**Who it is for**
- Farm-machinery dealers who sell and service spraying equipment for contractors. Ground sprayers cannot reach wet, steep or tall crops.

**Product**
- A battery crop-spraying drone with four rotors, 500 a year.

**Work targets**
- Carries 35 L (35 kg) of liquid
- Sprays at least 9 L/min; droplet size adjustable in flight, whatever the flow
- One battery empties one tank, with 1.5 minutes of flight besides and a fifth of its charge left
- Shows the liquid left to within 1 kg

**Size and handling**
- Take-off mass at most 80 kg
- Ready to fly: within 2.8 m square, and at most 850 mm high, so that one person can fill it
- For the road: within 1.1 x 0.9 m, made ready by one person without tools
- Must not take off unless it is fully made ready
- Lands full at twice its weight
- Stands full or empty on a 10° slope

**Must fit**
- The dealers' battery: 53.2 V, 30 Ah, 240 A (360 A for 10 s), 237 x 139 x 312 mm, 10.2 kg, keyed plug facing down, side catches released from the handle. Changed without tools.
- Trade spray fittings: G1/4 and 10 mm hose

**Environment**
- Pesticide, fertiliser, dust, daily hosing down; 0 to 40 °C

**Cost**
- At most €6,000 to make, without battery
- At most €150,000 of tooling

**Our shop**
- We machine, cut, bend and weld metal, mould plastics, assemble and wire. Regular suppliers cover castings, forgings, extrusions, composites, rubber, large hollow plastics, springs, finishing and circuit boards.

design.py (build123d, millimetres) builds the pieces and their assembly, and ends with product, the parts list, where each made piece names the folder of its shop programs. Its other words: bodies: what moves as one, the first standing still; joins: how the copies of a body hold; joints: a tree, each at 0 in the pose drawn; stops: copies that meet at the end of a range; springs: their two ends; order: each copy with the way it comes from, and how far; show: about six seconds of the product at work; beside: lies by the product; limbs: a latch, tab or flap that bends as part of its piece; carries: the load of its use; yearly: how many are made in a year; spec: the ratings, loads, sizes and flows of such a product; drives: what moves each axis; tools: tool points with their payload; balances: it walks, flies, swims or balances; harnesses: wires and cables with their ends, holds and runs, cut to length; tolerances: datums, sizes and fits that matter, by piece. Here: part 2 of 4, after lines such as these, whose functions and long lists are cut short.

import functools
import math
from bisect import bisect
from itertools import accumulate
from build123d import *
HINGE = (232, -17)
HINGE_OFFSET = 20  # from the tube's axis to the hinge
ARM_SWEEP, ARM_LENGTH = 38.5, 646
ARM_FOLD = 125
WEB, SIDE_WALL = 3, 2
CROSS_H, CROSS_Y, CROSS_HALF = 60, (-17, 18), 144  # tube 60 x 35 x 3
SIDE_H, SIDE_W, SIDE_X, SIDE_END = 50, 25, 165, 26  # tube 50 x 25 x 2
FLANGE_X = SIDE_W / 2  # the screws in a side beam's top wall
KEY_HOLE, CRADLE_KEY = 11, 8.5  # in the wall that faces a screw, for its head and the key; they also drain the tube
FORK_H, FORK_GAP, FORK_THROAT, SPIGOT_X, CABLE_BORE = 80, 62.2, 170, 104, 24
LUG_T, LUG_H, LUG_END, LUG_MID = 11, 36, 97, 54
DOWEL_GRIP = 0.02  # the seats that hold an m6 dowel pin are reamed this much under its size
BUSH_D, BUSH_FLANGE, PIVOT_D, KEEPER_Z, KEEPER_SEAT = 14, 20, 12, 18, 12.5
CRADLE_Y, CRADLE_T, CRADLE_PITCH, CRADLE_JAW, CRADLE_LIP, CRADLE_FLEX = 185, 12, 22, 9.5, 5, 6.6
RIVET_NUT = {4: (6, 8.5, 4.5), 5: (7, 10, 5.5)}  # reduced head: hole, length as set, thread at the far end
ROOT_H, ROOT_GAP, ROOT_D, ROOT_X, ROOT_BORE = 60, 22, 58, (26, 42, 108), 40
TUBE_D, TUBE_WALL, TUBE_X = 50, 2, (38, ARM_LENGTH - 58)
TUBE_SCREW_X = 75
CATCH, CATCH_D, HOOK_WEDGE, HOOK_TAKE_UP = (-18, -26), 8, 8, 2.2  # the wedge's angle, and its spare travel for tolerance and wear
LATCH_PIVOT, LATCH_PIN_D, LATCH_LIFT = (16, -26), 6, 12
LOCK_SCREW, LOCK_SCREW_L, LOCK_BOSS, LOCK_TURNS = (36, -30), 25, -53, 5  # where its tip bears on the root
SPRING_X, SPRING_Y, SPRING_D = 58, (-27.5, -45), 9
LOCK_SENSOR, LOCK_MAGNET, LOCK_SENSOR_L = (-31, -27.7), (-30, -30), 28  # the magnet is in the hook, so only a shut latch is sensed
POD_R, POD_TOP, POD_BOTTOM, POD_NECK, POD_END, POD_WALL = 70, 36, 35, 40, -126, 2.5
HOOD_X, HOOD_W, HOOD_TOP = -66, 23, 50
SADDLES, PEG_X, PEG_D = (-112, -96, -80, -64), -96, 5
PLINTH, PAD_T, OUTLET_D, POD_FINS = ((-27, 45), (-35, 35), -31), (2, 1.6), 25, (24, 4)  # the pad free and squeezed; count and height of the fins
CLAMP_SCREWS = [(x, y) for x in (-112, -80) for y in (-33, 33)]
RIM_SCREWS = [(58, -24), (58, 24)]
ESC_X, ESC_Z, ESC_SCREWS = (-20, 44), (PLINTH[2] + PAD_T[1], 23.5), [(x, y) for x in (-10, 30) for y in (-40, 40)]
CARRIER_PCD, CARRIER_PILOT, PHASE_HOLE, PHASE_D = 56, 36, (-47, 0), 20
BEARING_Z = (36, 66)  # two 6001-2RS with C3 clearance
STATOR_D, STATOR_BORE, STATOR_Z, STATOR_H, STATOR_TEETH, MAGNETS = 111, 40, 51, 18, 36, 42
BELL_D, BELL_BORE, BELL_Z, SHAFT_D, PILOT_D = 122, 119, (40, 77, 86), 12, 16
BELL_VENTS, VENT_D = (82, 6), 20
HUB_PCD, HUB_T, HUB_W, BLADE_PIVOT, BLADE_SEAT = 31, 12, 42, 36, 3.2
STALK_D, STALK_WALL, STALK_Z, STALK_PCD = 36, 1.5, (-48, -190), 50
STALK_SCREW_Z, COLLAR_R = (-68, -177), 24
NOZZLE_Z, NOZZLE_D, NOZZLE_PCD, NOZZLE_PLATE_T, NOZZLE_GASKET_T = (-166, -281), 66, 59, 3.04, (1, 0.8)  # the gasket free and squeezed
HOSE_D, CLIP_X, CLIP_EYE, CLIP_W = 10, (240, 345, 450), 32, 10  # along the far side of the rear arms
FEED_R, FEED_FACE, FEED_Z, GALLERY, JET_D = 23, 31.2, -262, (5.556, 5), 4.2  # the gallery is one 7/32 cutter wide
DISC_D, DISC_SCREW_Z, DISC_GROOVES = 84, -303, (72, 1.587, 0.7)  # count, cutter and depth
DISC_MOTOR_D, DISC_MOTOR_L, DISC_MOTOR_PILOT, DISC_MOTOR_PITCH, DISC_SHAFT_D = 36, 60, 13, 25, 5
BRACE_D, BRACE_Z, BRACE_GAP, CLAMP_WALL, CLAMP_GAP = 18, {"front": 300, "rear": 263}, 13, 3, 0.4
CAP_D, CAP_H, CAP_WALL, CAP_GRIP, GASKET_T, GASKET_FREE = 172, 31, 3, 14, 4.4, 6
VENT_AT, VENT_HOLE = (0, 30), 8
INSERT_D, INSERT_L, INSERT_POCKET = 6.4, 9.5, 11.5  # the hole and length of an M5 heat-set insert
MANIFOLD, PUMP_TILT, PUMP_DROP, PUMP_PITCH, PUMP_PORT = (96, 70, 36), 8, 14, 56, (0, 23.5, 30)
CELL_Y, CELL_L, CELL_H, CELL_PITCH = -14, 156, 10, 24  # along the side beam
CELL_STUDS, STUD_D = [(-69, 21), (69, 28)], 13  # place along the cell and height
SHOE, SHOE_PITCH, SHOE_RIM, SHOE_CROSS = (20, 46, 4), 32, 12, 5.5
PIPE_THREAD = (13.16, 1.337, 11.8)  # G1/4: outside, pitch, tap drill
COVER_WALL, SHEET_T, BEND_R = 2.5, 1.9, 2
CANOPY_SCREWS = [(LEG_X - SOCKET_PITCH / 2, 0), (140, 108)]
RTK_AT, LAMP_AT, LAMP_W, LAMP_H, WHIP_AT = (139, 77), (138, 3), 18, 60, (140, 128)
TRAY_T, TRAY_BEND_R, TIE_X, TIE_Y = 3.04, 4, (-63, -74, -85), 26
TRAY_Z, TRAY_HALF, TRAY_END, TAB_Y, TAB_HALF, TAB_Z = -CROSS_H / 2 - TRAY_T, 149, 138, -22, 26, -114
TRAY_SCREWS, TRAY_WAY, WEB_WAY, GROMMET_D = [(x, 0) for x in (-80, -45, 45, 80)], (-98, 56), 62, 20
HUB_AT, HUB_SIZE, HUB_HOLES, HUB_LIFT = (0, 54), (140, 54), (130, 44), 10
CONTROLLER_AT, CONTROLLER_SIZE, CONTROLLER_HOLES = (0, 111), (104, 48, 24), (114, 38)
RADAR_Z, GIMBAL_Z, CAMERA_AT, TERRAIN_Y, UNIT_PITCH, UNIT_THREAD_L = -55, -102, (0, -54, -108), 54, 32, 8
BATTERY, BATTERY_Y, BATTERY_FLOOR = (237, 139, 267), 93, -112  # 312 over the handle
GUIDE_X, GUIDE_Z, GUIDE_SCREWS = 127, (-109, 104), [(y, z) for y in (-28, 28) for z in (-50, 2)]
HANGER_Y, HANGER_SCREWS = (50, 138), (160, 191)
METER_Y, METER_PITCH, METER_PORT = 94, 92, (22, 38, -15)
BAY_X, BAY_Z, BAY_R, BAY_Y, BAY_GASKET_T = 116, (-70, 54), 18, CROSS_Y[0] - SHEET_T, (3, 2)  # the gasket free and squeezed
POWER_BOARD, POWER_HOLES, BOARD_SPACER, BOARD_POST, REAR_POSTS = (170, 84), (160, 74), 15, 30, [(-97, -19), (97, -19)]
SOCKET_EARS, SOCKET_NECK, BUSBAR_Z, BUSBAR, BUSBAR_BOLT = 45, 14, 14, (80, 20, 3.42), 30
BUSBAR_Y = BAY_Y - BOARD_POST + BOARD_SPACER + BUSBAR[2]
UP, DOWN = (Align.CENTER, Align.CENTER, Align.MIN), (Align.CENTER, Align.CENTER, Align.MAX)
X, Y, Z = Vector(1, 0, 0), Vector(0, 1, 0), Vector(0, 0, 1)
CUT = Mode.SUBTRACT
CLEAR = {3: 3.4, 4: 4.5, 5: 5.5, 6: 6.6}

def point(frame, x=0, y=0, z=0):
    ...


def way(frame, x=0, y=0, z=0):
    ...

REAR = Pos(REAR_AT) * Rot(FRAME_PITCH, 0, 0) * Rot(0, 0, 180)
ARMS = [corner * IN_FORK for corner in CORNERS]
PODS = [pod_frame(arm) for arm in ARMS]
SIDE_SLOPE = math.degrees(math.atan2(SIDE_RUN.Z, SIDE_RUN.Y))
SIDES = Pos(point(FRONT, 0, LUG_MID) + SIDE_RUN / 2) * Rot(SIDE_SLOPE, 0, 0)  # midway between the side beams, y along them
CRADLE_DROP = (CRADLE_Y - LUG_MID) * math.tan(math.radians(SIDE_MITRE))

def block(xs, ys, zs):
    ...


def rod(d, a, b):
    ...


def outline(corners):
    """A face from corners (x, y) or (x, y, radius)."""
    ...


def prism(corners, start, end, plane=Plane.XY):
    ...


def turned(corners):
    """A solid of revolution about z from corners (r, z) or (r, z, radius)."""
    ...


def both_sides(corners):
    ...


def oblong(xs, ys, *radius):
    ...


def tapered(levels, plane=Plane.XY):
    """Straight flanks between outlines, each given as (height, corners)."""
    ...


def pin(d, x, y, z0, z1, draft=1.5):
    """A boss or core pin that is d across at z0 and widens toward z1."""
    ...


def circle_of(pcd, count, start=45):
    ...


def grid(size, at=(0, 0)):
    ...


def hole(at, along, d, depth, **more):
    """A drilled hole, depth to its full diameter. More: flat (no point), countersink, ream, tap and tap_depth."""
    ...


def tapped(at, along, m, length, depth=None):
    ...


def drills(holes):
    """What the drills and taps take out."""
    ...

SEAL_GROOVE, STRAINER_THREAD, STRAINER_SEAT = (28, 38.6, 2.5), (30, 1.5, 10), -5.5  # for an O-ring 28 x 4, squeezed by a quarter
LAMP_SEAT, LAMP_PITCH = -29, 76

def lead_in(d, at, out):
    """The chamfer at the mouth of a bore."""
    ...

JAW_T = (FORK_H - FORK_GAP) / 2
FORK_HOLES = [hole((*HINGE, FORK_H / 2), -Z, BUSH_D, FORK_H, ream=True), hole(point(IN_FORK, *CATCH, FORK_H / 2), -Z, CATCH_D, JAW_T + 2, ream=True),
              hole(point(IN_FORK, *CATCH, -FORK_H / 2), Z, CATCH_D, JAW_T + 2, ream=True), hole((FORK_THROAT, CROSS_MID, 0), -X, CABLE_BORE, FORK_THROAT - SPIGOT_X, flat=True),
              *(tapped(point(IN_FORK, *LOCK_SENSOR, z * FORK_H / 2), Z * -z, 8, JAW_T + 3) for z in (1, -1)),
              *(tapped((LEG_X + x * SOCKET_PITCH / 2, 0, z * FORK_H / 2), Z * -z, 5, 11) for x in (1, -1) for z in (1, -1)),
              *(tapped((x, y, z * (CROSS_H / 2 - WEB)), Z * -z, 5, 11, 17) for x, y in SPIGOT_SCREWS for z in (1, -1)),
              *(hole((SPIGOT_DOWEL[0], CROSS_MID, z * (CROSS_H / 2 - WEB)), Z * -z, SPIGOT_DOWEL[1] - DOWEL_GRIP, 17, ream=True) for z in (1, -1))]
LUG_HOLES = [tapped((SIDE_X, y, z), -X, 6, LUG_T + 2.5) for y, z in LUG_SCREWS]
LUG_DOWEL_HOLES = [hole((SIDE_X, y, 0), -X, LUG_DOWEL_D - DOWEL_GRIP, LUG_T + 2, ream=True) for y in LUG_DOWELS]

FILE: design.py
def make_hinge_fork():
    """Joins a cross beam to a side beam, and carries an arm and a leg."""
    (front, back), lug, spigot = CROSS_Y, SIDE_X - LUG_T, CROSS_H / 2 - WEB - 0.05
    near, far = front + WEB + 0.1, back - WEB - 0.1  # the spigot's sides
    with BuildPart() as fork:
        add(prism([(CROSS_HALF, near), (FORK_THROAT + 1, front, 10), (FORK_THROAT + 1, -60, 16), (247, -28, 14), (247, -6, 14), (192, back, 20), (FORK_THROAT, back), (CROSS_HALF, far)], -FORK_H / 2, FORK_H / 2))
        add(prism([(CROSS_HALF, 0), (SIDE_X + 11, 0), (SIDE_X + 11, back), (SIDE_X, back, 10), (SIDE_X, LUG_END, 1), (lug, LUG_END, 3), (lug, far + 0.9, 10), (CROSS_HALF, far)], -LUG_H / 2, LUG_H / 2))
        add(prism([(SPIGOT_X, near, 2), (CROSS_HALF, near), (CROSS_HALF, far), (SPIGOT_X, far, 2)], -spigot, spigot))
        add(block((FORK_THROAT, 260), (-60, 30), (-FORK_GAP / 2, FORK_GAP / 2)), mode=CUT)
        add(drills(FORK_HOLES + LUG_HOLES + LUG_DOWEL_HOLES), mode=CUT)
    return fork.part


CRADLE_HOLES = [tapped((SIDE_X + SIDE_W, 0, z * CRADLE_PITCH / 2 - CRADLE_DROP), X, 4, 12) for z in (1, -1)]


def folded_tube(y):
    """How far out the folded arm's axis lies, at y from the cradle's middle."""
    folded = Pos(*HINGE) * Rot(0, 0, ARM_FOLD - ARM_SWEEP) * Pos(0, -HINGE_OFFSET)
    return folded.position.X + (CRADLE_Y + y - folded.position.Y) * way(folded, 1).X / way(folded, 1).Y


def make_arm_cradle():
    """Stands off a side beam; the folded arm snaps in behind the lip of its long jaw. It lets go at about 17 N m, where 0.5 g across gives 11."""
    x, far, foot, z = folded_tube(-CRADLE_T / 2), folded_tube(CRADLE_T / 2), SIDE_X + SIDE_W, -CRADLE_DROP
    r, back, lip = TUBE_D / 2 + 0.15, TUBE_D / 2 + CRADLE_JAW, TUBE_D / 2 - CRADLE_LIP
    with BuildPart() as cradle:
        with BuildSketch(Plane.XZ):
            add(outline([(foot, z - 17), (foot + 22, z - 17, 10), (x - 8, -33, 10), (x + 30, -32, 1), (x + 30, back, 3), (x - back, back, 32), (x - back, -14, 12),
                         (foot + 18, z + 17, 10), (foot, z + 17)]))
            with Locations(((x + far) / 2 + 0.1, 0)):
                SlotCenterToCenter(far - x, 2 * r, mode=CUT)
            add(outline([(far, 0.05 - r), (x + 31, -r - 1.5), (x + 31, lip + 6), (x + 18, lip, 2), (far, lip)]), mode=CUT)
        extrude(amount=CRADLE_T / 2, both=True)
        add(drills(CRADLE_HOLES), mode=CUT)
    return cradle.part


TRAY_HOLES = [*((x, y, CLEAR[4]) for x, y in TRAY_SCREWS + grid(CONTROLLER_HOLES, CONTROLLER_AT)), *((x, y, CLEAR[3]) for x, y in grid(HUB_HOLES, HUB_AT)),
              *((side * UNIT_PITCH / 2, TERRAIN_Y, CLEAR[4]) for side in (1, -1)), *((side * WHIP_AT[0], WHIP_AT[1], 8.5) for side in (1, -1)),
              *((side * x, y, d) for side in (1, -1) for (x, y), d in ((TRAY_WAY, GROMMET_D), (CANOPY_SCREWS[1], CLEAR[5]))), *((x, TIE_Y, CLEAR[4]) for x in TIE_X)]
TAB_HOLES = [(side * UNIT_PITCH / 2, z) for z in (RADAR_Z, GIMBAL_Z) for side in (1, -1)]
TRAY_PLAN = [(TAB_HALF, -10, 2), (96, -10, 6), (96, 24, 6), (TRAY_HALF - 8, 24, 6), (TRAY_HALF, 90), (TRAY_HALF, TRAY_END, 6)]


def make_avionics_tray():
    """Under the front beam; its tab carries the radar and the camera."""
    top = TRAY_Z + TRAY_T
    with BuildPart() as tray:
        add(prism(both_sides([(TAB_HALF, -14), *TRAY_PLAN]), TRAY_Z, top))
        add(prism([(-14, top), (TAB_Y, top, TRAY_BEND_R + TRAY_T), (TAB_Y, TAB_Z), (TAB_Y + TRAY_T, TAB_Z), (TAB_Y + TRAY_T, TRAY_Z, TRAY_BEND_R), (-14, TRAY_Z)], -TAB_HALF, TAB_HALF, Plane.YZ))
        add([rod(d, (x, y, TRAY_Z), (x, y, top)) for x, y, d in TRAY_HOLES], mode=CUT)
        add([rod(CLEAR[4], (x, TAB_Y, z), (x, TAB_Y + TRAY_T, z)) for x, z in TAB_HOLES], mode=CUT)
    return tray.part


BEAMS_IN_REAR = REAR.inverse() * SIDES


def hanger_corner(y):
    """Where a side of the hanger starts to bend out over the side beam: its height, and its place along that beam."""
    start, along = point(BEAMS_IN_REAR, 0, 0, SIDE_H / 2 - BEND_R), way(BEAMS_IN_REAR, 0, 1)
    run = (y - start.Y) / along.Y
    return (start + along * run).Z, run


def make_battery_hanger():
    """Hangs from both side beams behind the tank."""
    inner, outer, top = GUIDE_X, GUIDE_X + SHEET_T, SIDE_H / 2
    with BuildPart() as hanger:
        add(prism(both_sides([(inner, BATTERY_FLOOR, BEND_R), (inner, 100), (outer, 100), (outer, BATTERY_FLOOR - SHEET_T, BEND_R + SHEET_T)]), -HANGER_Y[0], -HANGER_Y[1], Plane.XZ))
        split(bisect_by=Plane(BEAMS_IN_REAR).offset(top - BEND_R), keep=Keep.BOTTOM)
        flange = [(inner, top - BEND_R - 0.01), (inner, top + SHEET_T, BEND_R + SHEET_T), (SIDE_X + SIDE_W, top + SHEET_T), (SIDE_X + SIDE_W, top), (outer, top, BEND_R), (outer, top - BEND_R - 0.01)]
        for side in (1, -1):
            add(BEAMS_IN_REAR * prism([(side * c[0], *c[1:]) for c in flange], *(-hanger_corner(y)[1] for y in HANGER_Y), Plane.XZ))
            add([BEAMS_IN_REAR * Pos(side * (SIDE_X + FLANGE_X), y, top) * rod(CLEAR[5], -Z, Z * 3) for y in HANGER_SCREWS], mode=CUT)
            add([rod(CLEAR[4], (side * inner, BATTERY_Y + y, z), (side * outer, BATTERY_Y + y, z)) for y, z in GUIDE_SCREWS], mode=CUT)
            add(Pos(side * METER_PITCH / 2, METER_Y, BATTERY_FLOOR) * rod(CLEAR[4], Z, Z * -3), mode=CUT)
    return hanger.part


GUIDE_WALL, GUIDE_DEPTH, GUIDE_FLARE, CATCH_Z = 3, 28, (4.5, 12), (68, 82)


def guide_openings():
    return [*(pin(CLEAR[4], y, z, GUIDE_WALL, 0) for y, z in GUIDE_SCREWS), prism(oblong((-13, 13), CATCH_Z, 1), 0, GUIDE_WALL)]


def make_battery_guide():
    """A channel for the battery's narrow side, from the floor up to a flared mouth: y up, z toward the battery. Its flanges reach the pack's outer ribs.
    Its window takes the battery's catch, and is set to it in the screws' clearance."""
    half, (low, high), rail, (flare, run) = BATTERY[1] / 2 + 0.7, GUIDE_Z, GUIDE_X - BATTERY[0] / 2 - 1, GUIDE_FLARE
    plan = lambda w, past: both_sides([(w, low - past), (w, high - run), (w + flare * (1 + past / run), high + past)])
    with BuildPart() as guide:
        add(tapered([(0, plan(half + 3.4, 0)), (GUIDE_DEPTH, plan(half + 3, -1))]))
        add(tapered([(GUIDE_WALL, plan(half, 1)), (GUIDE_DEPTH + 1, plan(half + 0.4, 1))]), mode=CUT)
        for x in (-48, 48):
            add(tapered([(GUIDE_WALL - 1, oblong((x - 1.2, x + 1.2), (low + 1, high - 0.5))), (rail, oblong((x - 1, x + 1), (low + 2, high - 14)))]))
        add(guide_openings(), mode=CUT)
    return guide.part


CLINCH_HOLE = 6.4


def make_busbar():
    """Insulated by a powder coat but for its contact faces. Its nuts are captive, so the arms' lugs are screwed on from outside, through the power board."""
    with BuildPart() as bar:
        with BuildSketch():
            RectangleRounded(*BUSBAR[:2], 4)
            Circle(CLEAR[6] / 2, mode=CUT)
            with GridLocations(2 * BUSBAR_BOLT, 0, 2, 1):
                Circle(CLINCH_HOLE / 2, mode=CUT)
        extrude(amount=BUSBAR[2])
    return bar.part


BOARD_T, POWER_BOARD_T = 1.6, 2.4
# What each kind of socket carries, from pin 1 on. CAN is the motors' bus and AUX that of all else; a supply named V_ has a fuse of its own
PINS = {"flight trunk": "+12V_FC GND +12V CANH CANL PWM3 PWM4 LOCK3", "spray trunk": "+12V_LAMP GND AUXH AUXL LOCK4 LEVEL PUMP1 PUMP2",
        "controller 1": "+12V_FC GND CANH CANL PWM1 PWM2 PWM3 PWM4", "controller 2": "+12V GND AUXH AUXL LOCK1 LOCK2 LOCK3 LOCK4", "controller 3": "VIDEO GND SCK DOUT LEVEL PUMP1 PUMP2 LAMP",
        "pumps": "V_PUMP1 GND SPEED1 V_PUMP2 GND SPEED2", "level": "V_LEVEL GND LEVEL", "drive": "CANH CANL GND PWM{0}", "battery": "AUXH AUXL GND", "bus unit": "V_{0} GND AUXH AUXL",
        "camera": "+12V_LAMP GND AUXH AUXL VIDEO GND", "lock": "V_LOCK{0} GND LOCK{0}", "lamp": "+12V_LAMP LAMP_RETURN", "cell": "+3V3 GND CELL{0}P CELL{0}N"}
KEY_WAYS = grid((2 * BUSBAR_BOLT, 2 * BUSBAR_Z))


def make_power_board():
    with BuildPart() as board:
        with BuildSketch():
            Rectangle(*POWER_BOARD)
            for places, d in (([(0, BUSBAR_Z), (0, -BUSBAR_Z)], 6.4), (KEY_WAYS, KEY_HOLE), (grid(POWER_HOLES), 3.2)):
                with Locations(*places):
                    Circle(d / 2, mode=CUT)
        extrude(amount=POWER_BOARD_T)
    return board.part


def make_signal_hub():
    with BuildPart() as board:
        with BuildSketch():
            Rectangle(*HUB_SIZE)
            with Locations(*grid(HUB_HOLES)):
                Circle(1.6, mode=CUT)
        extrude(amount=BOARD_T)
    return board.part


# ---------------------------------------------------------------- arm

ROOT_HOLES = [hole((0, HINGE_OFFSET, ROOT_H / 2), -Z, PIVOT_D, ROOT_H, ream=True),
              *(hole((*LATCH_PIVOT, z * ROOT_H / 2), Z * -z, LATCH_PIN_D - grip, (ROOT_H - ROOT_GAP) / 2 + 2, ream=True) for z, grip in ((1, 0), (-1, DOWEL_GRIP))),  # the far ear holds the pin
              *(tapped((TUBE_SCREW_X, 0, z * ROOT_D / 2), Z * -z, 4, 7) for z in (1, -1))]
ROOT_SEATS = [hole((SPRING_X, -ROOT_D / 2, 0), Y, SPRING_D + 1, ROOT_D / 2 + SPRING_Y[0], flat=True), hole((LOCK_SCREW[0], LOCK_SCREW[1] - 1, 0), Y, 8, 1, flat=True)]
KEEPER_FACES = [hole((0, HINGE_OFFSET + KEEPER_SEAT + 1, z * KEEPER_Z), -Y, 8, 1, flat=True) for z in (1, -1)]
KEEPER_HOLES = [tapped((0, HINGE_OFFSET + KEEPER_SEAT, z * KEEPER_Z), -Y, 4, 9) for z in (1, -1)]
TUBE_SEAT = TUBE_D + 0.2  # leaves the bond line


def make_arm_root():
    heel, (throat, neck, end) = CATCH[0] + CATCH_D / 2, ROOT_X
    with BuildPart() as root:
        add(prism([(heel, -34, 3), (neck, -30), (neck, 30), (heel, 34, 13)], -ROOT_H / 2, ROOT_H / 2))
        add(block((heel, throat), (-40, 40), (-ROOT_GAP / 2, ROOT_GAP / 2)), mode=CUT)
        add(rod(ROOT_D, X * neck, X * end))
        add([rod(TUBE_SEAT, X * TUBE_X[0], X * end), rod(ROOT_BORE, X * throat, X * end), lead_in(TUBE_SEAT, X * end, X)], mode=CUT)
        add(drills(ROOT_HOLES + ROOT_SEATS + KEEPER_FACES + KEEPER_HOLES), mode=CUT)
    return root.part


PIN_Z, PIN_R, PIN_GROOVE = (ROOT_GAP / 2, FORK_H / 2 + 0.3, FORK_H / 2 + 4), PIVOT_D / 2 - 0.006, (4.15, 4.2)  # g6; the groove's width and floor
PIN_OUTSIDE = [(PIN_R - 0.6, PIN_Z[0]), (PIN_R, PIN_Z[0] + 0.6), (PIN_R, PIN_Z[1]), (8, PIN_Z[1]), (8, PIN_Z[2] - 0.6), (7.4, PIN_Z[2])]


def make_hinge_pin():
    """Two to a hinge, which leaves its middle free for the cables. Each is seated through a whole ear, 19 deep: 3 kN at full thrust presses its edge with 80 MPa.
    A keeper screw in its groove holds it in."""
    width, floor = PIN_GROOVE
    groove = [(PIN_R, KEEPER_Z - width / 2), (floor, KEEPER_Z - width / 2), (floor, KEEPER_Z + width / 2), (PIN_R, KEEPER_Z + width / 2)]
    return lathe_piece([(0, PIN_Z[0]), *PIN_OUTSIDE[:2], *groove, *PIN_OUTSIDE[2:], (0, PIN_Z[2])])


LEVER_W = ROOT_GAP - 0.4
LEVER_HOLES = [hole((*LATCH_PIVOT, LEVER_W / 2), -Z, LATCH_PIN_D + 0.03, LEVER_W, ream=True), *(hole((*LOCK_MAGNET, z * LEVER_W / 2), Z * -z, 6.1, 3, flat=True) for z in (1, -1))]
LEVER_SIDE_HOLES = [hole((SPRING_X, SPRING_Y[1] + 1.5, 0), -Y, SPRING_D + 1, 1.5, flat=True), tapped((LOCK_SCREW[0], LOCK_BOSS, 0), Y, 6, 15)]


def make_latch_lever():
    """The hook rides over the catch pin as the arm opens, and its self-locking wedge draws the root's heel onto the pin.
    The lock screw then drives the wedge tight and blocks the tail; with it backed off, a thumb lifts the hook.
    With the arm folded, the heel beside the pivot meets the root and keeps the spring seated."""
    wedge, under, tail = math.radians(HOOK_WEDGE), CATCH[1] - CATCH_D / 2 - HOOK_TAKE_UP, SPRING_Y[1] + 1.5
    hook = lambda y, radius: (CATCH[0] - CATCH_D / 2 / math.cos(wedge) - (y - CATCH[1]) * math.tan(wedge), y, radius)
    with BuildPart() as lever:
        add(prism([hook(-22.5, 0.5), (-35, -25.5, 1), (-35, -41, 4), (12, -41, 12), (26, LOCK_BOSS, 4), (46, LOCK_BOSS, 4), (56, tail - 5, 12), (85, tail - 5, 3), (85, tail, 1), (36, tail, 8), (22.5, -34, 5),
                   (ROOT_X[0] - 0.5, -18, 1), (9.5, -18, 6), (4, under, 5), hook(under, 3.3)], -LEVER_W / 2, LEVER_W / 2))
        add(drills(LEVER_HOLES + LEVER_SIDE_HOLES), mode=CUT)
    return lever.part


SPRING_WIRE = 0.9


def make_latch_spring():
    return ring(SPRING_D - 2 * SPRING_WIRE, SPRING_D, SPRING_Y[0] - SPRING_Y[1])


def make_arm_tube():
    with BuildPart() as tube:
        add(rod(TUBE_D, X * TUBE_X[0], X * TUBE_X[1]))
        add([rod(TUBE_D - 2 * TUBE_WALL, X * TUBE_X[0], X * TUBE_X[1]), rod(4.2, (TUBE_SCREW_X, 0, -TUBE_D), (TUBE_SCREW_X, 0, TUBE_D))], mode=CUT)
        add([arm.inverse() * pod * Pos(PEG_X) * rod(PEG_D + 0.3, (0, 0, 0), Z * TUBE_D) for arm, pod in zip(ARMS[:2], PODS)], mode=CUT)  # for the peg of a left or a right pod
    return tube.part


# ---------------------------------------------------------------- pod and motor

def pod_neck(levels, wall, front=-30):
    return tapered([(z, oblong((POD_END + back + wall, front - wall), (-half + wall, half - wall), 7 - wall)) for z, back, half in levels])


def pod_top_form(wall=0):
    base = CLAMP_GAP / 2 - wall
    with BuildPart() as form:
        add(Rot(0, 0, 180) * turned([(0, POD_TOP - wall), (POD_R - 8 - 0.6 * wall, POD_TOP - wall, 5 - wall), (POD_R - 1.2 - wall, 24, 6 - wall), (POD_R - wall, base), (0, base)]))
        add(pod_neck([(base, 0, POD_NECK), (21 - 0.4 * wall, 1, POD_NECK - 1), (31 - wall, 1.5, 29 + 0.6 * wall)], wall))
        add(tapered([(z, oblong((POD_END + 2 + less + wall, HOOD_X - less - wall), (-HOOD_W + less + wall, HOOD_W - less - wall), 6 - wall)) for z, less in ((24, 0), (HOOD_TOP - wall, 1.5))]))
    return form.part


def saddles(side):
    """Ribs across the neck, in which the tube lies."""
    return [prism([(x - 1.3, side * CLAMP_GAP / 2), (x + 1.3, side * CLAMP_GAP / 2), (x + 2.4, side * HOOD_TOP), (x - 2.4, side * HOOD_TOP)], -POD_NECK, POD_NECK, Plane.XZ) for x in SADDLES]


def tube_room():
    return rod(TUBE_D, X * (POD_END - 5), X * (TUBE_X[1] - ARM_LENGTH))


POD_FLANGE, POD_EAR = CLAMP_GAP / 2 + 4, CLAMP_GAP / 2 + 6.4


def screw_scallops(wall, side):
    """Recesses in the pod's halves, open to the side, that leave ears for the clamp screws."""
    places = [Pos(x, y) * Rot(0, 0, math.copysign(90, y)) for x, y in CLAMP_SCREWS] + [Pos(x, y) * Rot(0, 0, math.degrees(math.atan2(y, x))) for x, y in RIM_SCREWS]
    plan, floor = lambda r: oblong((-r, 20), (-r, r), r - 0.5), CLAMP_GAP / 2 if wall else POD_EAR if side > 0 else POD_FLANGE
    return [place * tapered([(side * floor, plan(4.9 + wall)), (side * (POD_TOP + 1), plan(5.6 + wall))]) for place in places]


def pod_top_cores():
    return [pin(PHASE_D, *PHASE_HOLE, POD_TOP, POD_TOP - POD_WALL, 4)]


@functools.cache
def pod_top_casting():
    with BuildPart() as inside:
        add(saddles(1))
        add(screw_scallops(2.2, 1))
        add([pin(7.5, x, y, ESC_Z[1], POD_TOP, 3) for x, y in ESC_SCREWS])
        for (x0, y), (x1, _) in zip(ESC_SCREWS, ESC_SCREWS[2:]):  # rails tie the bosses together
            add(tapered([(z, oblong((x0, x1), (y - half, y + half))) for z, half in ((ESC_Z[1], 2.1), (POD_TOP, 2.6))]))
        add(pod_top_form(1), mode=Mode.INTERSECT)
    with BuildPart() as casting:
        add(pod_top_form())
        add(pod_top_form(POD_WALL), mode=CUT)
        add(inside.part)
        add([tube_room(), *screw_scallops(0, 1), *pod_top_cores()], mode=CUT)
        add(pin(PEG_D, PEG_X, 0, TUBE_D / 2 - TUBE_WALL - 1, HOOD_TOP - 1))  # sets the motor upright, and keeps the pod on the tube
    return casting.part


POD_TOP_HOLES = [*(tapped((x, y, CLAMP_GAP / 2), Z, 5, 8.5) for x, y in CLAMP_SCREWS + RIM_SCREWS), *(tapped((x, y, ESC_Z[1]), Z, 3, 7) for x, y in ESC_SCREWS),
                 *(hole((x, y, POD_TOP - POD_WALL), Z, CLEAR[4], POD_WALL) for x, y in circle_of(CARRIER_PCD, 4)), hole((0, 0, POD_TOP - POD_WALL), Z, CARRIER_PILOT, POD_WALL, flat=True)]


def make_pod_top():
    """Motor deck, and upper half of the tube clamp."""
    with BuildPart() as top:
        add(pod_top_casting())
        add(drills(POD_TOP_HOLES), mode=CUT)
    return top.part


def pod_bottom_form(wall=0):
    base = wall - CLAMP_GAP / 2
    with BuildPart() as form:
        add(Rot(0, 0, 180) * turned([(0, wall - POD_BOTTOM), (POD_R - 14 - 0.4 * wall, wall - POD_BOTTOM, 6 - wall), (POD_R - 1.5 - wall, -20, 8 - wall), (POD_R - wall, base), (0, base)]))
        add(pod_neck([(base, 0, POD_NECK), (0.4 * wall - 17, 1, POD_NECK - 1), (wall - 33, 5, 23 + 0.6 * wall)], wall))
    return form.part


def pod_fins():
    (count, high), inner = POD_FINS, STALK_PCD / 2 + 11
    fin = tapered([(z, oblong((inner + less, POD_R - 15 - less), (-half, half), 0.8)) for z, less, half in ((2 - POD_BOTTOM, 0, 1.3), (-POD_BOTTOM - high, 3, 1))])
    return [Rot(0, 0, 360 * (k + 0.5) / count) * fin for k in range(count)]


@functools.cache
def pod_bottom_casting():
    (x0, x1), (y0, y1), top = PLINTH
    with BuildPart() as inside:
        add(saddles(-1))
        add(screw_scallops(2.2, -1))
        add(tapered([(top - more, oblong((x0 - more, x1 + more), (y0 - more, y1 + more), 10 + more)) for more in (2, 0)]))
        add(pod_bottom_form(1), mode=Mode.INTERSECT)
    with BuildPart() as casting:
        add([pod_bottom_form(), *pod_fins()])
        add(pod_bottom_form(POD_WALL), mode=CUT)
        add(inside.part)
        add([tube_room(), *screw_scallops(0, -1), pin(OUTLET_D, 0, 0, -POD_BOTTOM, top, 4)], mode=CUT)
        add([pin(CLEAR[5], x, y, -POD_FLANGE, -CLAMP_GAP / 2, 4) for x, y in CLAMP_SCREWS + RIM_SCREWS], mode=CUT)
    return casting.part


MOUNT_SINKS = [hole((x, y, PLINTH[2]), -Z, CLEAR[4], POD_BOTTOM + PLINTH[2], countersink=9) for x, y in circle_of(STALK_PCD, 4)]
POD_DRAINS = [hole((x, y, PLINTH[2]), -Z, 4, POD_BOTTOM + PLINTH[2]) for x, y in circle_of(90, 4, 0)[1:]]  # outside the plinth, which keeps water from the stalk


def make_pod_bottom():
    """Lower half of the tube clamp, and the speed controller's heat sink: the controller lies on its plinth through a soft pad, and its fins stand in the rotor's wash."""
    with BuildPart() as bottom:
        add(pod_bottom_casting())
        add(drills(MOUNT_SINKS + POD_DRAINS), mode=CUT)
    return bottom.part


def make_thermal_pad():
    with BuildPart() as pad:
        add(prism(oblong(ESC_X, (-34, 34), 9), 0, PAD_T[0]))
        Cylinder(OUTLET_D / 2 + 1, PAD_T[0], align=UP, mode=CUT)
    return pad.part


BEARING = (12, 28, 8)  # 6001
CARRIER_Z = (POD_TOP - 2.4, BEARING_Z[1] + BEARING[2])
CARRIER_OUTSIDE = [(CARRIER_PILOT / 2 - 0.55, CARRIER_Z[0]), (CARRIER_PILOT / 2 - 0.05, CARRIER_Z[0] + 0.5), (CARRIER_PILOT / 2 - 0.05, POD_TOP), (35, POD_TOP), (35, POD_TOP + 8), (23, POD_TOP + 8),
                   (23, STATOR_Z), (STATOR_BORE / 2 - 0.03, STATOR_Z), (STATOR_BORE / 2 - 0.03, CARRIER_Z[1] - 0.6), (STATOR_BORE / 2 - 0.63, CARRIER_Z[1])]
SEAT_R, FLOAT_R = (BEARING[1] - 0.02) / 2, (BEARING[1] + 0.01) / 2  # N7 for the lower bearing, which takes the thrust; H7 for the upper, which floats on a wave spring
BEARING_SPRING = (23, 27.6, 1)
SPRING_FLOOR = BEARING_Z[1] - BEARING_SPRING[2]
CARRIER_INSIDE = [(14.5, CARRIER_Z[1]), (FLOAT_R, CARRIER_Z[1] - 0.5), (FLOAT_R, SPRING_FLOOR), (12, SPRING_FLOOR), (12, BEARING_Z[0] + BEARING[2]), (SEAT_R, BEARING_Z[0] + BEARING[2]),
                  (SEAT_R, CARRIER_Z[0] + 0.5), (14.5, CARRIER_Z[0])]
CARRIER_HOLES = [tapped((x, y, POD_TOP), Z, 4, 10) for x, y in circle_of(CARRIER_PCD, 4)]


def lathe_piece(profile, holes=()):
    with BuildPart() as piece:
        add(turned(profile))
        if holes:
            add(drills(holes), mode=CUT)
    return piece.part


def make_stator_carrier():
    return lathe_piece(CARRIER_OUTSIDE + CARRIER_INSIDE, CARRIER_HOLES)


MAGNET_Z = (STATOR_Z - 2, STATOR_Z + STATOR_H + 2)
BELL_OUTSIDE = [(BELL_D / 2, BELL_Z[0]), (BELL_D / 2, BELL_Z[1] + 1.5), (BELL_D / 2 - 1.5, BELL_Z[1] + 3), (27, BELL_Z[1] + 5), (23, BELL_Z[2])]
BELL_INSIDE = [(SHAFT_D / 2 + 0.3, BELL_Z[2]), (SHAFT_D / 2, BELL_Z[2] - 0.3), (SHAFT_D / 2, BELL_Z[1]), (BELL_BORE / 2 - 1.2, BELL_Z[1]), (BELL_BORE / 2 - 1.2, MAGNET_Z[1]), (BELL_BORE / 2, MAGNET_Z[1]),
               (BELL_BORE / 2, BELL_Z[0] + 0.5), (BELL_BORE / 2 + 0.5, BELL_Z[0])]
BELL_HOLES = [*(tapped((x, y, BELL_Z[2]), -Z, 4, 11) for x, y in circle_of(HUB_PCD, 4)), *(hole((x, y, BELL_Z[1] + 5), -Z, VENT_D, 6) for x, y in circle_of(*BELL_VENTS, 30))]


def make_motor_bell():
    return lathe_piece(BELL_OUTSIDE + BELL_INSIDE, BELL_HOLES)


SHAFT_Z = (BEARING_Z[0] + 0.5, BELL_Z[2] + 4)
SHAFT_OUTSIDE = [(SHAFT_D / 2 - 0.5, SHAFT_Z[0]), (SHAFT_D / 2 - 0.003, SHAFT_Z[0] + 1), (SHAFT_D / 2 - 0.003, BELL_Z[1]), (SHAFT_D / 2 + 0.02, BELL_Z[1] + 0.5), (SHAFT_D / 2 + 0.02, BELL_Z[2]),
                 (PILOT_D / 2 - 0.03, BELL_Z[2]), (PILOT_D / 2 - 0.03, SHAFT_Z[1] - 0.6), (PILOT_D / 2 - 0.63, SHAFT_Z[1])]  # h6 in the bearings, whose rings the shaft screw clamps; 0.04 tight in the bell
SHAFT_HOLES = [tapped((0, 0, SHAFT_Z[0]), Z, 5, 13)]


def make_motor_shaft():
    return lathe_piece([(0, SHAFT_Z[0]), *SHAFT_OUTSIDE, (0, SHAFT_Z[1])], SHAFT_HOLES)


# ---------------------------------------------------------------- nozzle

STALK_SEAT = STALK_D / 2 + 0.1
MOUNT_OUTSIDE = [(COLLAR_R - 1, -76), (COLLAR_R, -75), (COLLAR_R, -61), (31, -50), (33, -POD_BOTTOM)]
MOUNT_INSIDE = [(12.5, -POD_BOTTOM), (12.5, STALK_Z[0]), (STALK_SEAT, STALK_Z[0]), (STALK_SEAT, -75.4), (STALK_SEAT + 0.6, -76)]
MOUNT_HOLES = [*(tapped((x, y, -POD_BOTTOM), -Z, 4, 11) for x, y in circle_of(STALK_PCD, 4)), *(tapped((0, y * COLLAR_R, STALK_SCREW_Z[0]), Y * -y, 3, 8) for y in (1, -1))]
STALK_HOLES = [hole((0, y * STALK_D / 2, z), Y * -y, 3.2, STALK_WALL + 1) for z in STALK_SCREW_Z for y in (1, -1)]
NOZZLE_OUTSIDE = [(NOZZLE_D / 2, NOZZLE_Z[1]), (NOZZLE_D / 2, -246), (30, -240), (22, -234), (22, -226), (29, -212), (29, -192), (COLLAR_R, -184), (COLLAR_R, NOZZLE_Z[0] - 2), (COLLAR_R - 2, NOZZLE_Z[0])]
MOTOR_ROOM = (DISC_MOTOR_D / 2 + 0.5, NOZZLE_Z[1] + DISC_MOTOR_L + 2)
NOZZLE_INSIDE = [(STALK_SEAT + 0.6, NOZZLE_Z[0]), (STALK_SEAT, NOZZLE_Z[0] - 0.6), (STALK_SEAT, STALK_Z[1]), (15, STALK_Z[1]), (15, MOTOR_ROOM[1]), MOTOR_ROOM, (MOTOR_ROOM[0], NOZZLE_Z[1])]
NOZZLE_FLAT = [hole((NOZZLE_D / 2, 0, FEED_Z), -X, 20, NOZZLE_D / 2 - FEED_FACE, flat=True)]  # for the valve's O-ring
PLATE_HOLES = [tapped((x, y, NOZZLE_Z[1]), Z, 3, 10) for x, y in circle_of(NOZZLE_PCD, 6, 30)]
NOZZLE_HOLES = [hole((FEED_R, 0, NOZZLE_Z[1] + GALLERY[1]), Z, 5.4, FEED_Z - NOZZLE_Z[1] - GALLERY[1]), *PLATE_HOLES, *(tapped((0, y * COLLAR_R, STALK_SCREW_Z[1]), Y * -y, 3, 8) for y in (1, -1)),
                hole((FEED_FACE, 0, FEED_Z), -X, PIPE_THREAD[2], 11.1, flat=True, tap=PIPE_THREAD[0], pitch=PIPE_THREAD[1], tap_depth=9),
                hole((-NOZZLE_D / 2, 0, NOZZLE_Z[1] + GALLERY[1] + 4), X, 3, NOZZLE_D / 2 - MOTOR_ROOM[0] + 1)]  # the last drains the motor's room
FLOOR_HOLES = [*((x, y, JET_D) for x, y in circle_of(2 * FEED_R, 4)), *((*h["at"][:2], CLEAR[3]) for h in PLATE_HOLES)]
DISC_OUTSIDE = [(6.5, -308), (7.5, -307), (7.5, -298), (26, -298), (DISC_D / 2, -291.8), (DISC_D / 2, -290)]
DISC_INSIDE = [(DISC_D / 2 - 1, -290), (26, -296), (DISC_SHAFT_D / 2, -296), (DISC_SHAFT_D / 2, -308)]
DISC_HOLES = [tapped((DISC_OUTSIDE[1][0], 0, DISC_SCREW_Z), -X, 3, 6.5, 8)]


def make_hose_clip():
    """A rubber band round the arm, with an eye for the hose; both are stretched by a fiftieth."""
    with BuildPart() as clip:
        with BuildSketch():
            for wall, mode in ((2.4, Mode.ADD), (0, CUT)):
                for y, d in ((0, TUBE_D), (-CLIP_EYE, HOSE_D)):
                    with Locations((0, y)):
                        Circle(0.98 * d / 2 + wall, mode=mode)
        extrude(amount=CLIP_W / 2, both=True)
    return clip.part


def make_stalk_mount():
    return lathe_piece(MOUNT_OUTSIDE + MOUNT_INSIDE, MOUNT_HOLES)


def make_nozzle_stalk():
    return lathe_piece(oblong((STALK_D / 2 - STALK_WALL, STALK_D / 2), STALK_Z), STALK_HOLES)

def make_nozzle_body():
    """Holds the disc's motor. The liquid runs round a gallery in its foot, cools the motor's plate, and falls on the disc in four jets."""
    (width, depth), foot = GALLERY, NOZZLE_Z[1]
    gallery = [(FEED_R - width / 2, foot), (FEED_R - width / 2, foot + depth), (FEED_R + width / 2, foot + depth), (FEED_R + width / 2, foot)]
    return lathe_piece(NOZZLE_OUTSIDE + NOZZLE_INSIDE + gallery, NOZZLE_FLAT + NOZZLE_HOLES)


def nozzle_floor(thickness, *middle):
    with BuildPart() as sheet:
        with BuildSketch():
            Circle(NOZZLE_D / 2)
            for x, y, d in (*FLOOR_HOLES, *middle):
                with Locations((x, y)):
                    Circle(d / 2, mode=CUT)
        extrude(amount=thickness)
    return sheet.part


def make_nozzle_plate():
    return nozzle_floor(NOZZLE_PLATE_T, (0, 0, DISC_MOTOR_PILOT + 0.3), *((x, y, CLEAR[3]) for x, y in circle_of(DISC_MOTOR_PITCH, 2, 90)))


def make_nozzle_gasket():
    return nozzle_floor(NOZZLE_GASKET_T[0], (0, 0, 2 * MOTOR_ROOM[0]))


def disc_groove():
    """The centre of a groove, from the foot of the cone to beyond the rim."""
    (rim, foot), (_, d, depth) = (Vector(r, 0, z) for r, z in DISC_INSIDE[:2]), DISC_GROOVES
    slope = (rim - foot).normalized()
    lift = slope.cross(Y) * (d / 2 - depth)
    return foot + slope * 1.5 + lift, rim + slope * 3 + lift


def make_spray_disc():
    """The liquid spreads in its well; the grooves bring it up to speed, and it leaves the teeth of the rim in even threads."""
    (start, end), (count, d, _) = disc_groove(), DISC_GROOVES
    groove = Plane(start, Z - (end - start).normalized() * (end - start).normalized().Z, end - start) * turned([(0, -d / 2), (d / 2, -d / 2, d / 2 - 0.01), (d / 2, (end - start).length), (0, (end - start).length)])
    with BuildPart() as piece:
        add(Rot(0, 0, 180 / count) * turned(DISC_OUTSIDE + DISC_INSIDE))
        add(drills(DISC_HOLES), mode=CUT)
        with PolarLocations(0, count):
            add(groove, mode=CUT)
    return piece.part


# ---------------------------------------------------------------- standard parts

def ring(bore, outside, height):
    with BuildPart() as piece:
        Cylinder(outside / 2, height, align=UP)
        Cylinder(bore / 2, height, align=UP, mode=CUT)
    return piece.part


def hexagon(flats, z0, z1):
    return prism(circle_of(flats / math.cos(math.pi / 6), 6, 0), z0, z1)


def screw(d, length, head, key):
    """A screw with a hexagon socket; head is its outline from the rim of the bearing face up."""
    top = head[-1][1]
    with BuildPart() as piece:
        add(turned([(0, -length), (0.38 * d, -length), (d / 2, 0.12 * d - length), (d / 2, 0), *head, (0, top)]))
        add(hexagon(key, top - 0.55 * key, top), mode=CUT)
    return piece.part


def standard(name):
    """Screws and nuts by their standard's name."""
    norm, size = name.split()
    d, length = [*map(float, size.lstrip("M").split("x")), 0][:2]
    if norm == "ISO4762":
        r, key = {3: (2.75, 2.5), 4: (3.5, 3), 5: (4.25, 4), 6: (5, 5)}[d]
        return screw(d, length, [(r, 0), (r, 0.9 * d), (0.9 * r, d)], key)
    if norm == "ISO7380":
        r, key = {3: (2.85, 2), 4: (3.8, 2.5), 5: (4.75, 3), 6: (5.25, 4)}[d]
        return screw(d, length, [(r, 0), (r, 0.08 * d), (0.84 * r, 0.3 * d), (0.42 * d, 0.55 * d)], key)
    if norm == "ISO10642":
        return lathe_piece([(0, -length), (0.38 * d, -length), (d / 2, 0.12 * d - length), (d / 2, -0.62 * d), (1.12 * d, 0), (0, 0)]) - hexagon(0.625 * d, -0.4 * d, 0)
    if norm == "TAPPING":
        return screw(d, length, [(2.75, 0), (2.75, 1.4), (1.8, 2.4)], 2)
    with BuildPart() as piece:
        if norm == "ISO4026":
            Cylinder(d / 2, length, align=DOWN)
            add(hexagon(d / 2, -d / 2, 0), mode=CUT)
        else:
            flats, high, top = {4: (7, 3.2, 5), 5: (8, 4.7, 6.2), 6: (10, 5.2, 7), 8: (13, 4, 4)}[d]
            add(hexagon(flats, 0, high))
            Cylinder(0.45 * flats, top, align=UP)
            Cylinder(d / 2, top, align=UP, mode=CUT)
    return piece.part


def shoulder_screw(d, length, m, thread, head, high):
    """ISO 7379; the shoulder seats on z = 0."""
    return screw(m, thread, [(d / 2 - 0.01, 0), (d / 2 - 0.01, length), (head / 2, length), (head / 2, length + high - 0.6), (head / 2 - 0.6, length + high)], d / 2)


def standoff(m, flats, length, stud=0):
    """Tapped at the top, and at the foot too unless it has a stud there."""
    with BuildPart() as piece:
        add(hexagon(flats, 0, length))
        add(rod(m, Z * length, Z * max(length - 12, 0)), mode=CUT)
        add(rod(m, (0, 0, 0), Z * (-stud or min(length, 12))), mode=Mode.ADD if stud else CUT)
    return piece.part


def dowel(d, length):
    return lathe_piece([(0, 0), (0.4 * d, 0), (d / 2, 0.1 * d), (d / 2, length - 0.1 * d), (0.4 * d, length), (0, length)])


def rivet_nut(m):
    """Its head lies flush on z = 0. Drawn without the bulge behind the wall."""
    d, length, threaded = RIVET_NUT[m]
    return lathe_piece([(m / 2 + 0.3, 0), (d / 2 + 0.5, 0), (d / 2 + 0.01, -0.5), (d / 2 + 0.01, -length), (m / 2, -length), (m / 2, threaded - length), (m / 2 + 0.3, threaded - length)])


def make_terminal_nut():
    return lathe_piece([(2.5, -0.9), (CLINCH_HOLE / 2, -0.9), (CLINCH_HOLE / 2, 0), (4.35, 0), (4.35, 2), (2.5, 2)])


def make_lock_screw():
    """DIN 653; the tip stands on z = 0."""
    top = LOCK_SCREW_L + 5
    return lathe_piece([(0, 0), (2.3, 0), (3, 0.7), (3, LOCK_SCREW_L), (12, LOCK_SCREW_L, 0.5), (12, top, 0.5), (0, top)])


def grommet(sheet, d=GROMMET_D):
    r, lip = d / 2, d / 2 + 1.5
    return lathe_piece([(r - 2, -2, 0.5), (r - 0.5, -2), (r + 0.8, -0.4), (r + 0.8, 0), (r, 0), (r, sheet), (lip, sheet), (lip, sheet + 2, 0.8), (r - 2, sheet + 2, 0.8)])


def o_ring(bore, cord):
    with BuildPart() as piece:
        Torus((bore + cord) / 2, cord / 2)
    return piece.part


def disc(d, height):
    with BuildPart() as piece:
        Cylinder(d / 2, height, align=UP)
    return piece.part


def bearing_ring(inner, outer):
    return lathe_piece(oblong((inner / 2, outer / 2), (0, BEARING[2]), 0.45))


def make_hinge_bush():
    bore = PIVOT_D / 2 + 0.02
    return lathe_piece([(bore, 1), (BUSH_FLANGE / 2, 1), (BUSH_FLANGE / 2, 0), (BUSH_D / 2, 0), (BUSH_D / 2, 0.8 - JAW_T), (BUSH_D / 2 - 0.4, -JAW_T), (bore, -JAW_T)])


def make_vent_valve():
    r = VENT_HOLE / 2
    return lathe_piece([(1, -9), (2, -9), (r + 0.8, -0.6), (r + 0.8, 0), (r + 0.2, 0), (r + 0.2, CAP_WALL), (r + 2, CAP_WALL), (r + 2, CAP_WALL + 1.5), (2.5, CAP_WALL + 1.5), (2.5, -2)])


def make_tank_insert():
    r = INSERT_D / 2 + 0.04  # the root of the knurl, whose 7.1 crests melt into the pocket
    return lathe_piece([(2.5, 0), (r, 0), (r, INSERT_L - 1), (r - 0.2, INSERT_L), (2.5, INSERT_L)])


# ---------------------------------------------------------------- bought units

TOOTH_W, COIL_R = 3.4, (42, 53)
AIR_GAP, MAGNET_T, BACK_IRON = 0.5, 1.5, 2


def make_stator_core():
    with BuildPart() as core:
        with BuildSketch(Plane.XY.offset(STATOR_Z)):
            Circle(COIL_R[0] - 0.5)
            with PolarLocations(30.5, 8):
                Circle(6.5, mode=CUT)
            with PolarLocations(0, STATOR_TEETH):
                add(outline([(40, -TOOTH_W / 2), (53.5, -TOOTH_W / 2), (54, -3.8), (STATOR_D / 2 - 0.15, -3.8), (STATOR_D / 2 - 0.15, 3.8), (54, 3.8), (53.5, TOOTH_W / 2), (40, TOOTH_W / 2)]))
            Circle(STATOR_BORE / 2, mode=CUT)
        extrude(amount=STATOR_H)
        add(lead_in(STATOR_BORE, Z * STATOR_Z, -Z), mode=CUT)
    return core.part


def make_stator_winding():
    low, high = STATOR_Z, STATOR_Z + STATOR_H
    coil = prism(both_sides([(2, low - 3), (3.5, low - 1), (3.5, high + 1), (2, high + 3)]), *COIL_R, Plane.YZ) - block(COIL_R, (-TOOTH_W / 2, TOOTH_W / 2), (low, high))
    with BuildPart() as winding:
        add(turned([(44, low - 4.5), (50, low - 4.5), (50, low - 2.5), (44, low - 2.5)]))  # the links between the coils
        with PolarLocations(0, STATOR_TEETH):
            add(coil)
    return winding.part


def make_magnet_ring():
    outside = BELL_BORE / 2 - 0.04
    with BuildPart() as rotor:
        with BuildSketch(Plane.XY.offset(MAGNET_Z[0])):
            Circle(outside)
            Circle(outside - BACK_IRON, mode=CUT)
            with PolarLocations(STATOR_D / 2 + AIR_GAP + MAGNET_T / 2, MAGNETS):
                Rectangle(MAGNET_T, 7)
        extrude(amount=MAGNET_Z[1] - MAGNET_Z[0])
        chamfer(rotor.edges().filter_by(GeomType.CIRCLE).group_by(Axis.Z)[-1].sort_by(SortBy.LENGTH)[-1], 0.5)
    return rotor.part


def make_speed_controller():
    """Its power stage lies on the base plate; the capacitors and terminals stand above it."""
    low, high = ESC_Z
    with BuildPart() as unit:
        add([prism(oblong(ESC_X, (-34, 34), 9), low, low + 14), prism(oblong(ESC_X, (-20, 20), 5), low, high)])
        add(prism(oblong((ESC_X[0] + 4, ESC_X[1] - 8), (-45, 45), 5), high - 3, high))
        add([rod(CLEAR[3], (x, y, high - 3), (x, y, high)) for x, y in ESC_SCREWS], mode=CUT)
    return unit.part


def make_lock_sensor():
    with BuildPart() as sensor:
        add(hexagon(11, 0, 4))
        Cylinder(4, LOCK_SENSOR_L, align=DOWN)
    return sensor.part


def make_disc_motor():
    bore, r = DISC_SHAFT_D / 2 + 0.05, DISC_MOTOR_D / 2
    with BuildPart() as motor:
        add(turned([(bore, -2), (DISC_MOTOR_PILOT / 2, -2), (DISC_MOTOR_PILOT / 2, 0), (r, 0), (r, DISC_MOTOR_L, 2), (0, DISC_MOTOR_L), (0, 30), (bore, 30)]))
        add([rod(3, (x, y, 0), (x, y, 6)) for x, y in circle_of(DISC_MOTOR_PITCH, 2, 90)], mode=CUT)
    return motor.part


def make_disc_shaft():
    with BuildPart() as shaft:
        add(rod(DISC_SHAFT_D - 0.02, Z * -25, Z * 29.9))
        add(block((DISC_SHAFT_D / 2 - 0.5, 3), (-2, 2), (-25, -15)), mode=CUT)
    return shaft.part


def make_pump():
    """Flange on z = 0, then head and motor along z; the outlet points along y."""
    port = Vector(PUMP_PORT)
    with BuildPart() as pump:
        add(prism(oblong((-11, 11), (-34, 34), 8), 0, 5))
        add(turned([(0, 5), (10.5, 5), (10.5, 15), (19, 18, 3), (19, 44, 2), (17.5, 46), (17.5, 74, 2), (13, 79), (12, 90, 4), (0, 90)]))
        add(rod(19, Z * port.Z, port))
        add([rod(10, (0, 0, 0), Z * 24), rod(30, Z * 23, Z * 38), rod(PIPE_THREAD[0], Z * port.Z, port), rod(5.1, Z * 38, Z * 70), rod(18, (0, 0, 0), Z * 1.5)], mode=CUT)
        add([rod(CLEAR[4], (0, y, 0), (0, y, 5)) for y in (-PUMP_PITCH / 2, PUMP_PITCH / 2)], mode=CUT)
    return pump.part


def make_impeller():
    with BuildPart() as impeller:
        add([rod(5, Z * 27, Z * 69.9), rod(28, Z * 35, Z * 37)])
        with PolarLocations(0, 6):
            add(block((6, 13.5), (-0.8, 0.8), (25, 35)))
    return impeller.part


ELBOW_MOUTH, UNION_L, VALVE_L = (27, 0, 16.5), 24, 24


def make_hose_union():
    with BuildPart() as union:
        add([rod(PIPE_THREAD[0], Z * -7, Z), hexagon(17, 0, 5.5), rod(16.8, Z * 5, Z * UNION_L)])
        add(rod(7.5, Z * -7, Z * UNION_L), mode=CUT)
    return union.part


def make_drip_valve():
    """The sprung diaphragm under its cap opens at 0.3 bar, six times the head of a full tank. It is drawn open."""
    with BuildPart() as valve:
        add([rod(PIPE_THREAD[0], Z * -7, Z), hexagon(17, 0, VALVE_L), rod(18, Z * VALVE_L / 2, (-20, 0, VALVE_L / 2))])
        add([rod(7, Z * -7, Z * VALVE_L), rod(PIPE_THREAD[0], Z * (VALVE_L - 9), Z * VALVE_L)], mode=CUT)
    return valve.part


def make_hose_elbow():
    mouth = Vector(ELBOW_MOUTH)
    with BuildPart() as elbow:
        add([rod(PIPE_THREAD[0], Z * -7, Z), hexagon(16, 0, 5.5), rod(15, Z * 5, Z * 20), rod(18, (-9, 0, mouth.Z), mouth)])
        add([rod(7, Z * -7, Z * mouth.Z), rod(8, (-5, 0, mouth.Z), mouth)], mode=CUT)
    return elbow.part


STRAINER_STUD, PLUG_GROOVE = STRAINER_THREAD[2] - 2.3, (31, 36.4, 1.5)


def make_strainer():
    """A basket on the drain plug, whose flange seats on z = 0. The dirt stays inside it."""
    r, top, (inner, outer, depth) = STRAINER_THREAD[0] / 2, MANIFOLD[2] + STRAINER_SEAT, PLUG_GROOVE
    with BuildPart() as strainer:
        add(turned([(0, -4), (20, -4), (20, 0), (outer / 2, 0), (outer / 2, -depth), (inner / 2, -depth), (inner / 2, 0), (r, 0), (r, STRAINER_STUD), (11, STRAINER_STUD), (11, top), (9.5, top), (9.5, 2), (0, 2)]))
        add(prism(oblong((-17, 17), (-3, 3), 2), -11, -4))
        with PolarLocations(0, 8):
            add(block((8, 12), (-2.6, 2.6), (STRAINER_STUD + 2, top - 2)), mode=CUT)
    return strainer.part


LEVEL_SENSOR_L = 16


def make_level_sensor():
    with BuildPart() as sensor:
        add(hexagon(12, 0, 9))
        add(turned([(0, 0), (4, 0), (4, -LEVEL_SENSOR_L), (2.8, -LEVEL_SENSOR_L), (2.8, -20), (0, -22.8)]))
    return sensor.part


def make_flow_meter():
    x, y, z = METER_PORT
    with BuildPart() as meter:
        add([prism(oblong((-38, 38), (-24, 24), 5), -28, 0), prism(oblong((-53, 53), (-8, 8), 5), -3, 0)])
        for side in (1, -1):
            add(rod(17, (side * x, -y, z), (side * x, y, z)))
            add([rod(8, (side * x, -y, z), (side * x, y, z)), Pos(side * METER_PITCH / 2) * rod(CLEAR[4], Z, Z * -3)], mode=CUT)
    return meter.part


STUD_HOLES = [point(Pos(0, y, CELL_H / 2) * Rot(-SIDE_SLOPE, 0, 0), z=height - SHOE_CROSS) for y, height in CELL_STUDS]


def make_load_cell():
    """A double-ended weighing beam: screwed down at its middle, with an upright stud at each end."""
    half = CELL_L / 2
    with BuildPart() as cell:
        add([block((-8, 8), (-half, half), (2, CELL_H)), block((-8, 8), (-20, 20), (0, 2))])
        add([Pos(0, y, CELL_H / 2) * Rot(-SIDE_SLOPE, 0, 0) * rod(STUD_D, (0, 0, 0), Z * height) for y, height in CELL_STUDS])
        add([rod(4, at - X * STUD_D, at + X * STUD_D) for at in STUD_HOLES], mode=CUT)
        for side in (1, -1):
            add([Pos(0, side * CELL_PITCH / 2) * rod(5, (0, 0, 0), Z * CELL_H), Pos(0, side * 42, CELL_H / 2 + 1) * rod(4, X * -9, X * 9)], mode=CUT)
    return cell.part


SMA_Y, SMA_Z = 8, 12


def make_flight_controller():
    w, d, h = CONTROLLER_SIZE
    with BuildPart() as unit:
        add([prism(oblong((-w / 2, w / 2), (-d / 2, d / 2), 4), 0, h - 5), prism(oblong((-w / 2 - 10, w / 2 + 10), (-d / 2, d / 2), 4), 0, 3)])
        add([block((-w / 2 + 4, w / 2 - 4), (y - 0.8, y + 0.8), (h - 5, h)) for y in range(-6, 23, 4)])
        add([rod(6.3, (-w / 2 - 5, y, SMA_Z), (w / 2 + 5, y, SMA_Z)) for y in (-SMA_Y, SMA_Y)])
        add([rod(CLEAR[4], (x, y, 0), (x, y, 3)) for x, y in grid(CONTROLLER_HOLES)], mode=CUT)
    return unit.part


def unit_holes():
    return [Pos(side * UNIT_PITCH / 2) * rod(4, (0, 0, 0), Z * UNIT_THREAD_L) for side in (1, -1)]


def radar(w, h, depth):
    """Its back lies on z = 0."""
    with BuildPart() as unit:
        add(prism(oblong((-w / 2, w / 2), (-h / 2, h / 2), 6), 0, depth))
        chamfer(unit.edges().group_by(Axis.Z)[-1], 2.5)
        add(unit_holes(), mode=CUT)
    return unit.part


TILT_AT = (0, CAMERA_AT[2] - GIMBAL_Z, TAB_Y - CAMERA_AT[1])  # in the gimbal: y up, z forward


def make_gimbal():
    with BuildPart() as yoke:
        add(prism(oblong((-25, 25), (-10, 18), 3), 0, 8.5))
        for side in (1, -1):
            add(prism([(18, 1), (18, 42, 4), (TILT_AT[1] - 9, 42, 8), (-10, 1)], side * 19.5, side * 25, Plane.YZ))
        add(Pos(TILT_AT) * rod(22, X * -20, X * -31))  # the tilt servo
        add([Pos(TILT_AT) * rod(6.1, X * -24, X * 24), *unit_holes()], mode=CUT)
    return yoke.part


def make_camera():
    with BuildPart() as camera:
        Box(38, 36, 34)
        fillet(camera.edges(), 8)
        add([rod(6, X * -23.9, X * 23.9), rod(19, (0, 0, 0), Z * 20.5)])
        add(rod(14, Z * 19, Z * 21), mode=CUT)
    return camera.part


LAMP_FACE, LENS_PITCH = Pos(0, 0, 13) * Rot(0, 18, 0), 36


def make_lamp():
    with BuildPart() as lamp:
        add(prism(oblong((-LAMP_W / 2, LAMP_W / 2), (-LAMP_H / 2, LAMP_H / 2), LAMP_W / 2 - 0.5), 0, 20))
        split(bisect_by=Plane(LAMP_FACE), keep=Keep.BOTTOM)
        add(prism(oblong((-LAMP_W / 2, LAMP_W / 2), (-LAMP_PITCH / 2 - 5, LAMP_PITCH / 2 + 5), 6), -2, 0))
        for side in (1, -1):
            add([Pos(0, side * LAMP_PITCH / 2) * rod(3.2, Z, Z * -3), LAMP_FACE * Pos(0, side * LENS_PITCH / 2) * rod(12.1, Z * -2, Z)], mode=CUT)
    return lamp.part


def make_rtk_antenna():
    return lathe_piece([(0, -10), (4, -10), (4, 0), (13.5, 0), (13, 46, 2), (0, 46)])


def make_radio_antenna():
    """Hangs from its stud, and is set a little forward at the knuckle."""
    with BuildPart() as whip:
        add(turned([(0, 9), (4, 9), (4, 0), (6.5, 0), (6.5, -30, 3), (0, -30)]))
        add(Pos(0, 0, -24) * Rot(-10, 0, 0) * turned([(0, 0), (4.2, 0), (3.8, -120, 2), (0, -120)]))
    return whip.part


SOCKET_TOP, BLADE_X = 52, (-22, -11, 11, 22)


def make_battery_socket():
    """Sits on the rear beam; its apron brings both poles down to the busbars, and a barrier keeps these apart."""
    base, barrier, neck = CROSS_H / 2, BUSBAR_Z - BUSBAR[1] / 2 - 0.3, (-SOCKET_NECK, SOCKET_NECK)
    with BuildPart() as socket:
        add([prism(oblong((-36, 36), (-16, 16), 4), base, SOCKET_TOP), prism(oblong((-53, 53), (-9, 9), 5), base, base + 3)])
        add([block(neck, (BUSBAR_Y, BAY_Y), (-26, 46)), block(neck, (BAY_Y, -15.6), (base, BAY_Z[1] + 2))])
        add(block(neck, (BUSBAR_Y - 6, BUSBAR_Y), (-barrier, barrier)))
        add([prism(both_sides([(8, SOCKET_TOP), (8, SOCKET_TOP + 17), (5, SOCKET_TOP + 20)]), x - 1, x + 1, Plane.YZ) for x in BLADE_X])
        for side in (1, -1):
            add([Pos(side * SOCKET_EARS, 0, base) * rod(CLEAR[4], -Z, Z * 4), Pos(0, BUSBAR_Y, side * BUSBAR_Z) * rod(6, -Y, Y * 11.5)], mode=CUT)
    return socket.part
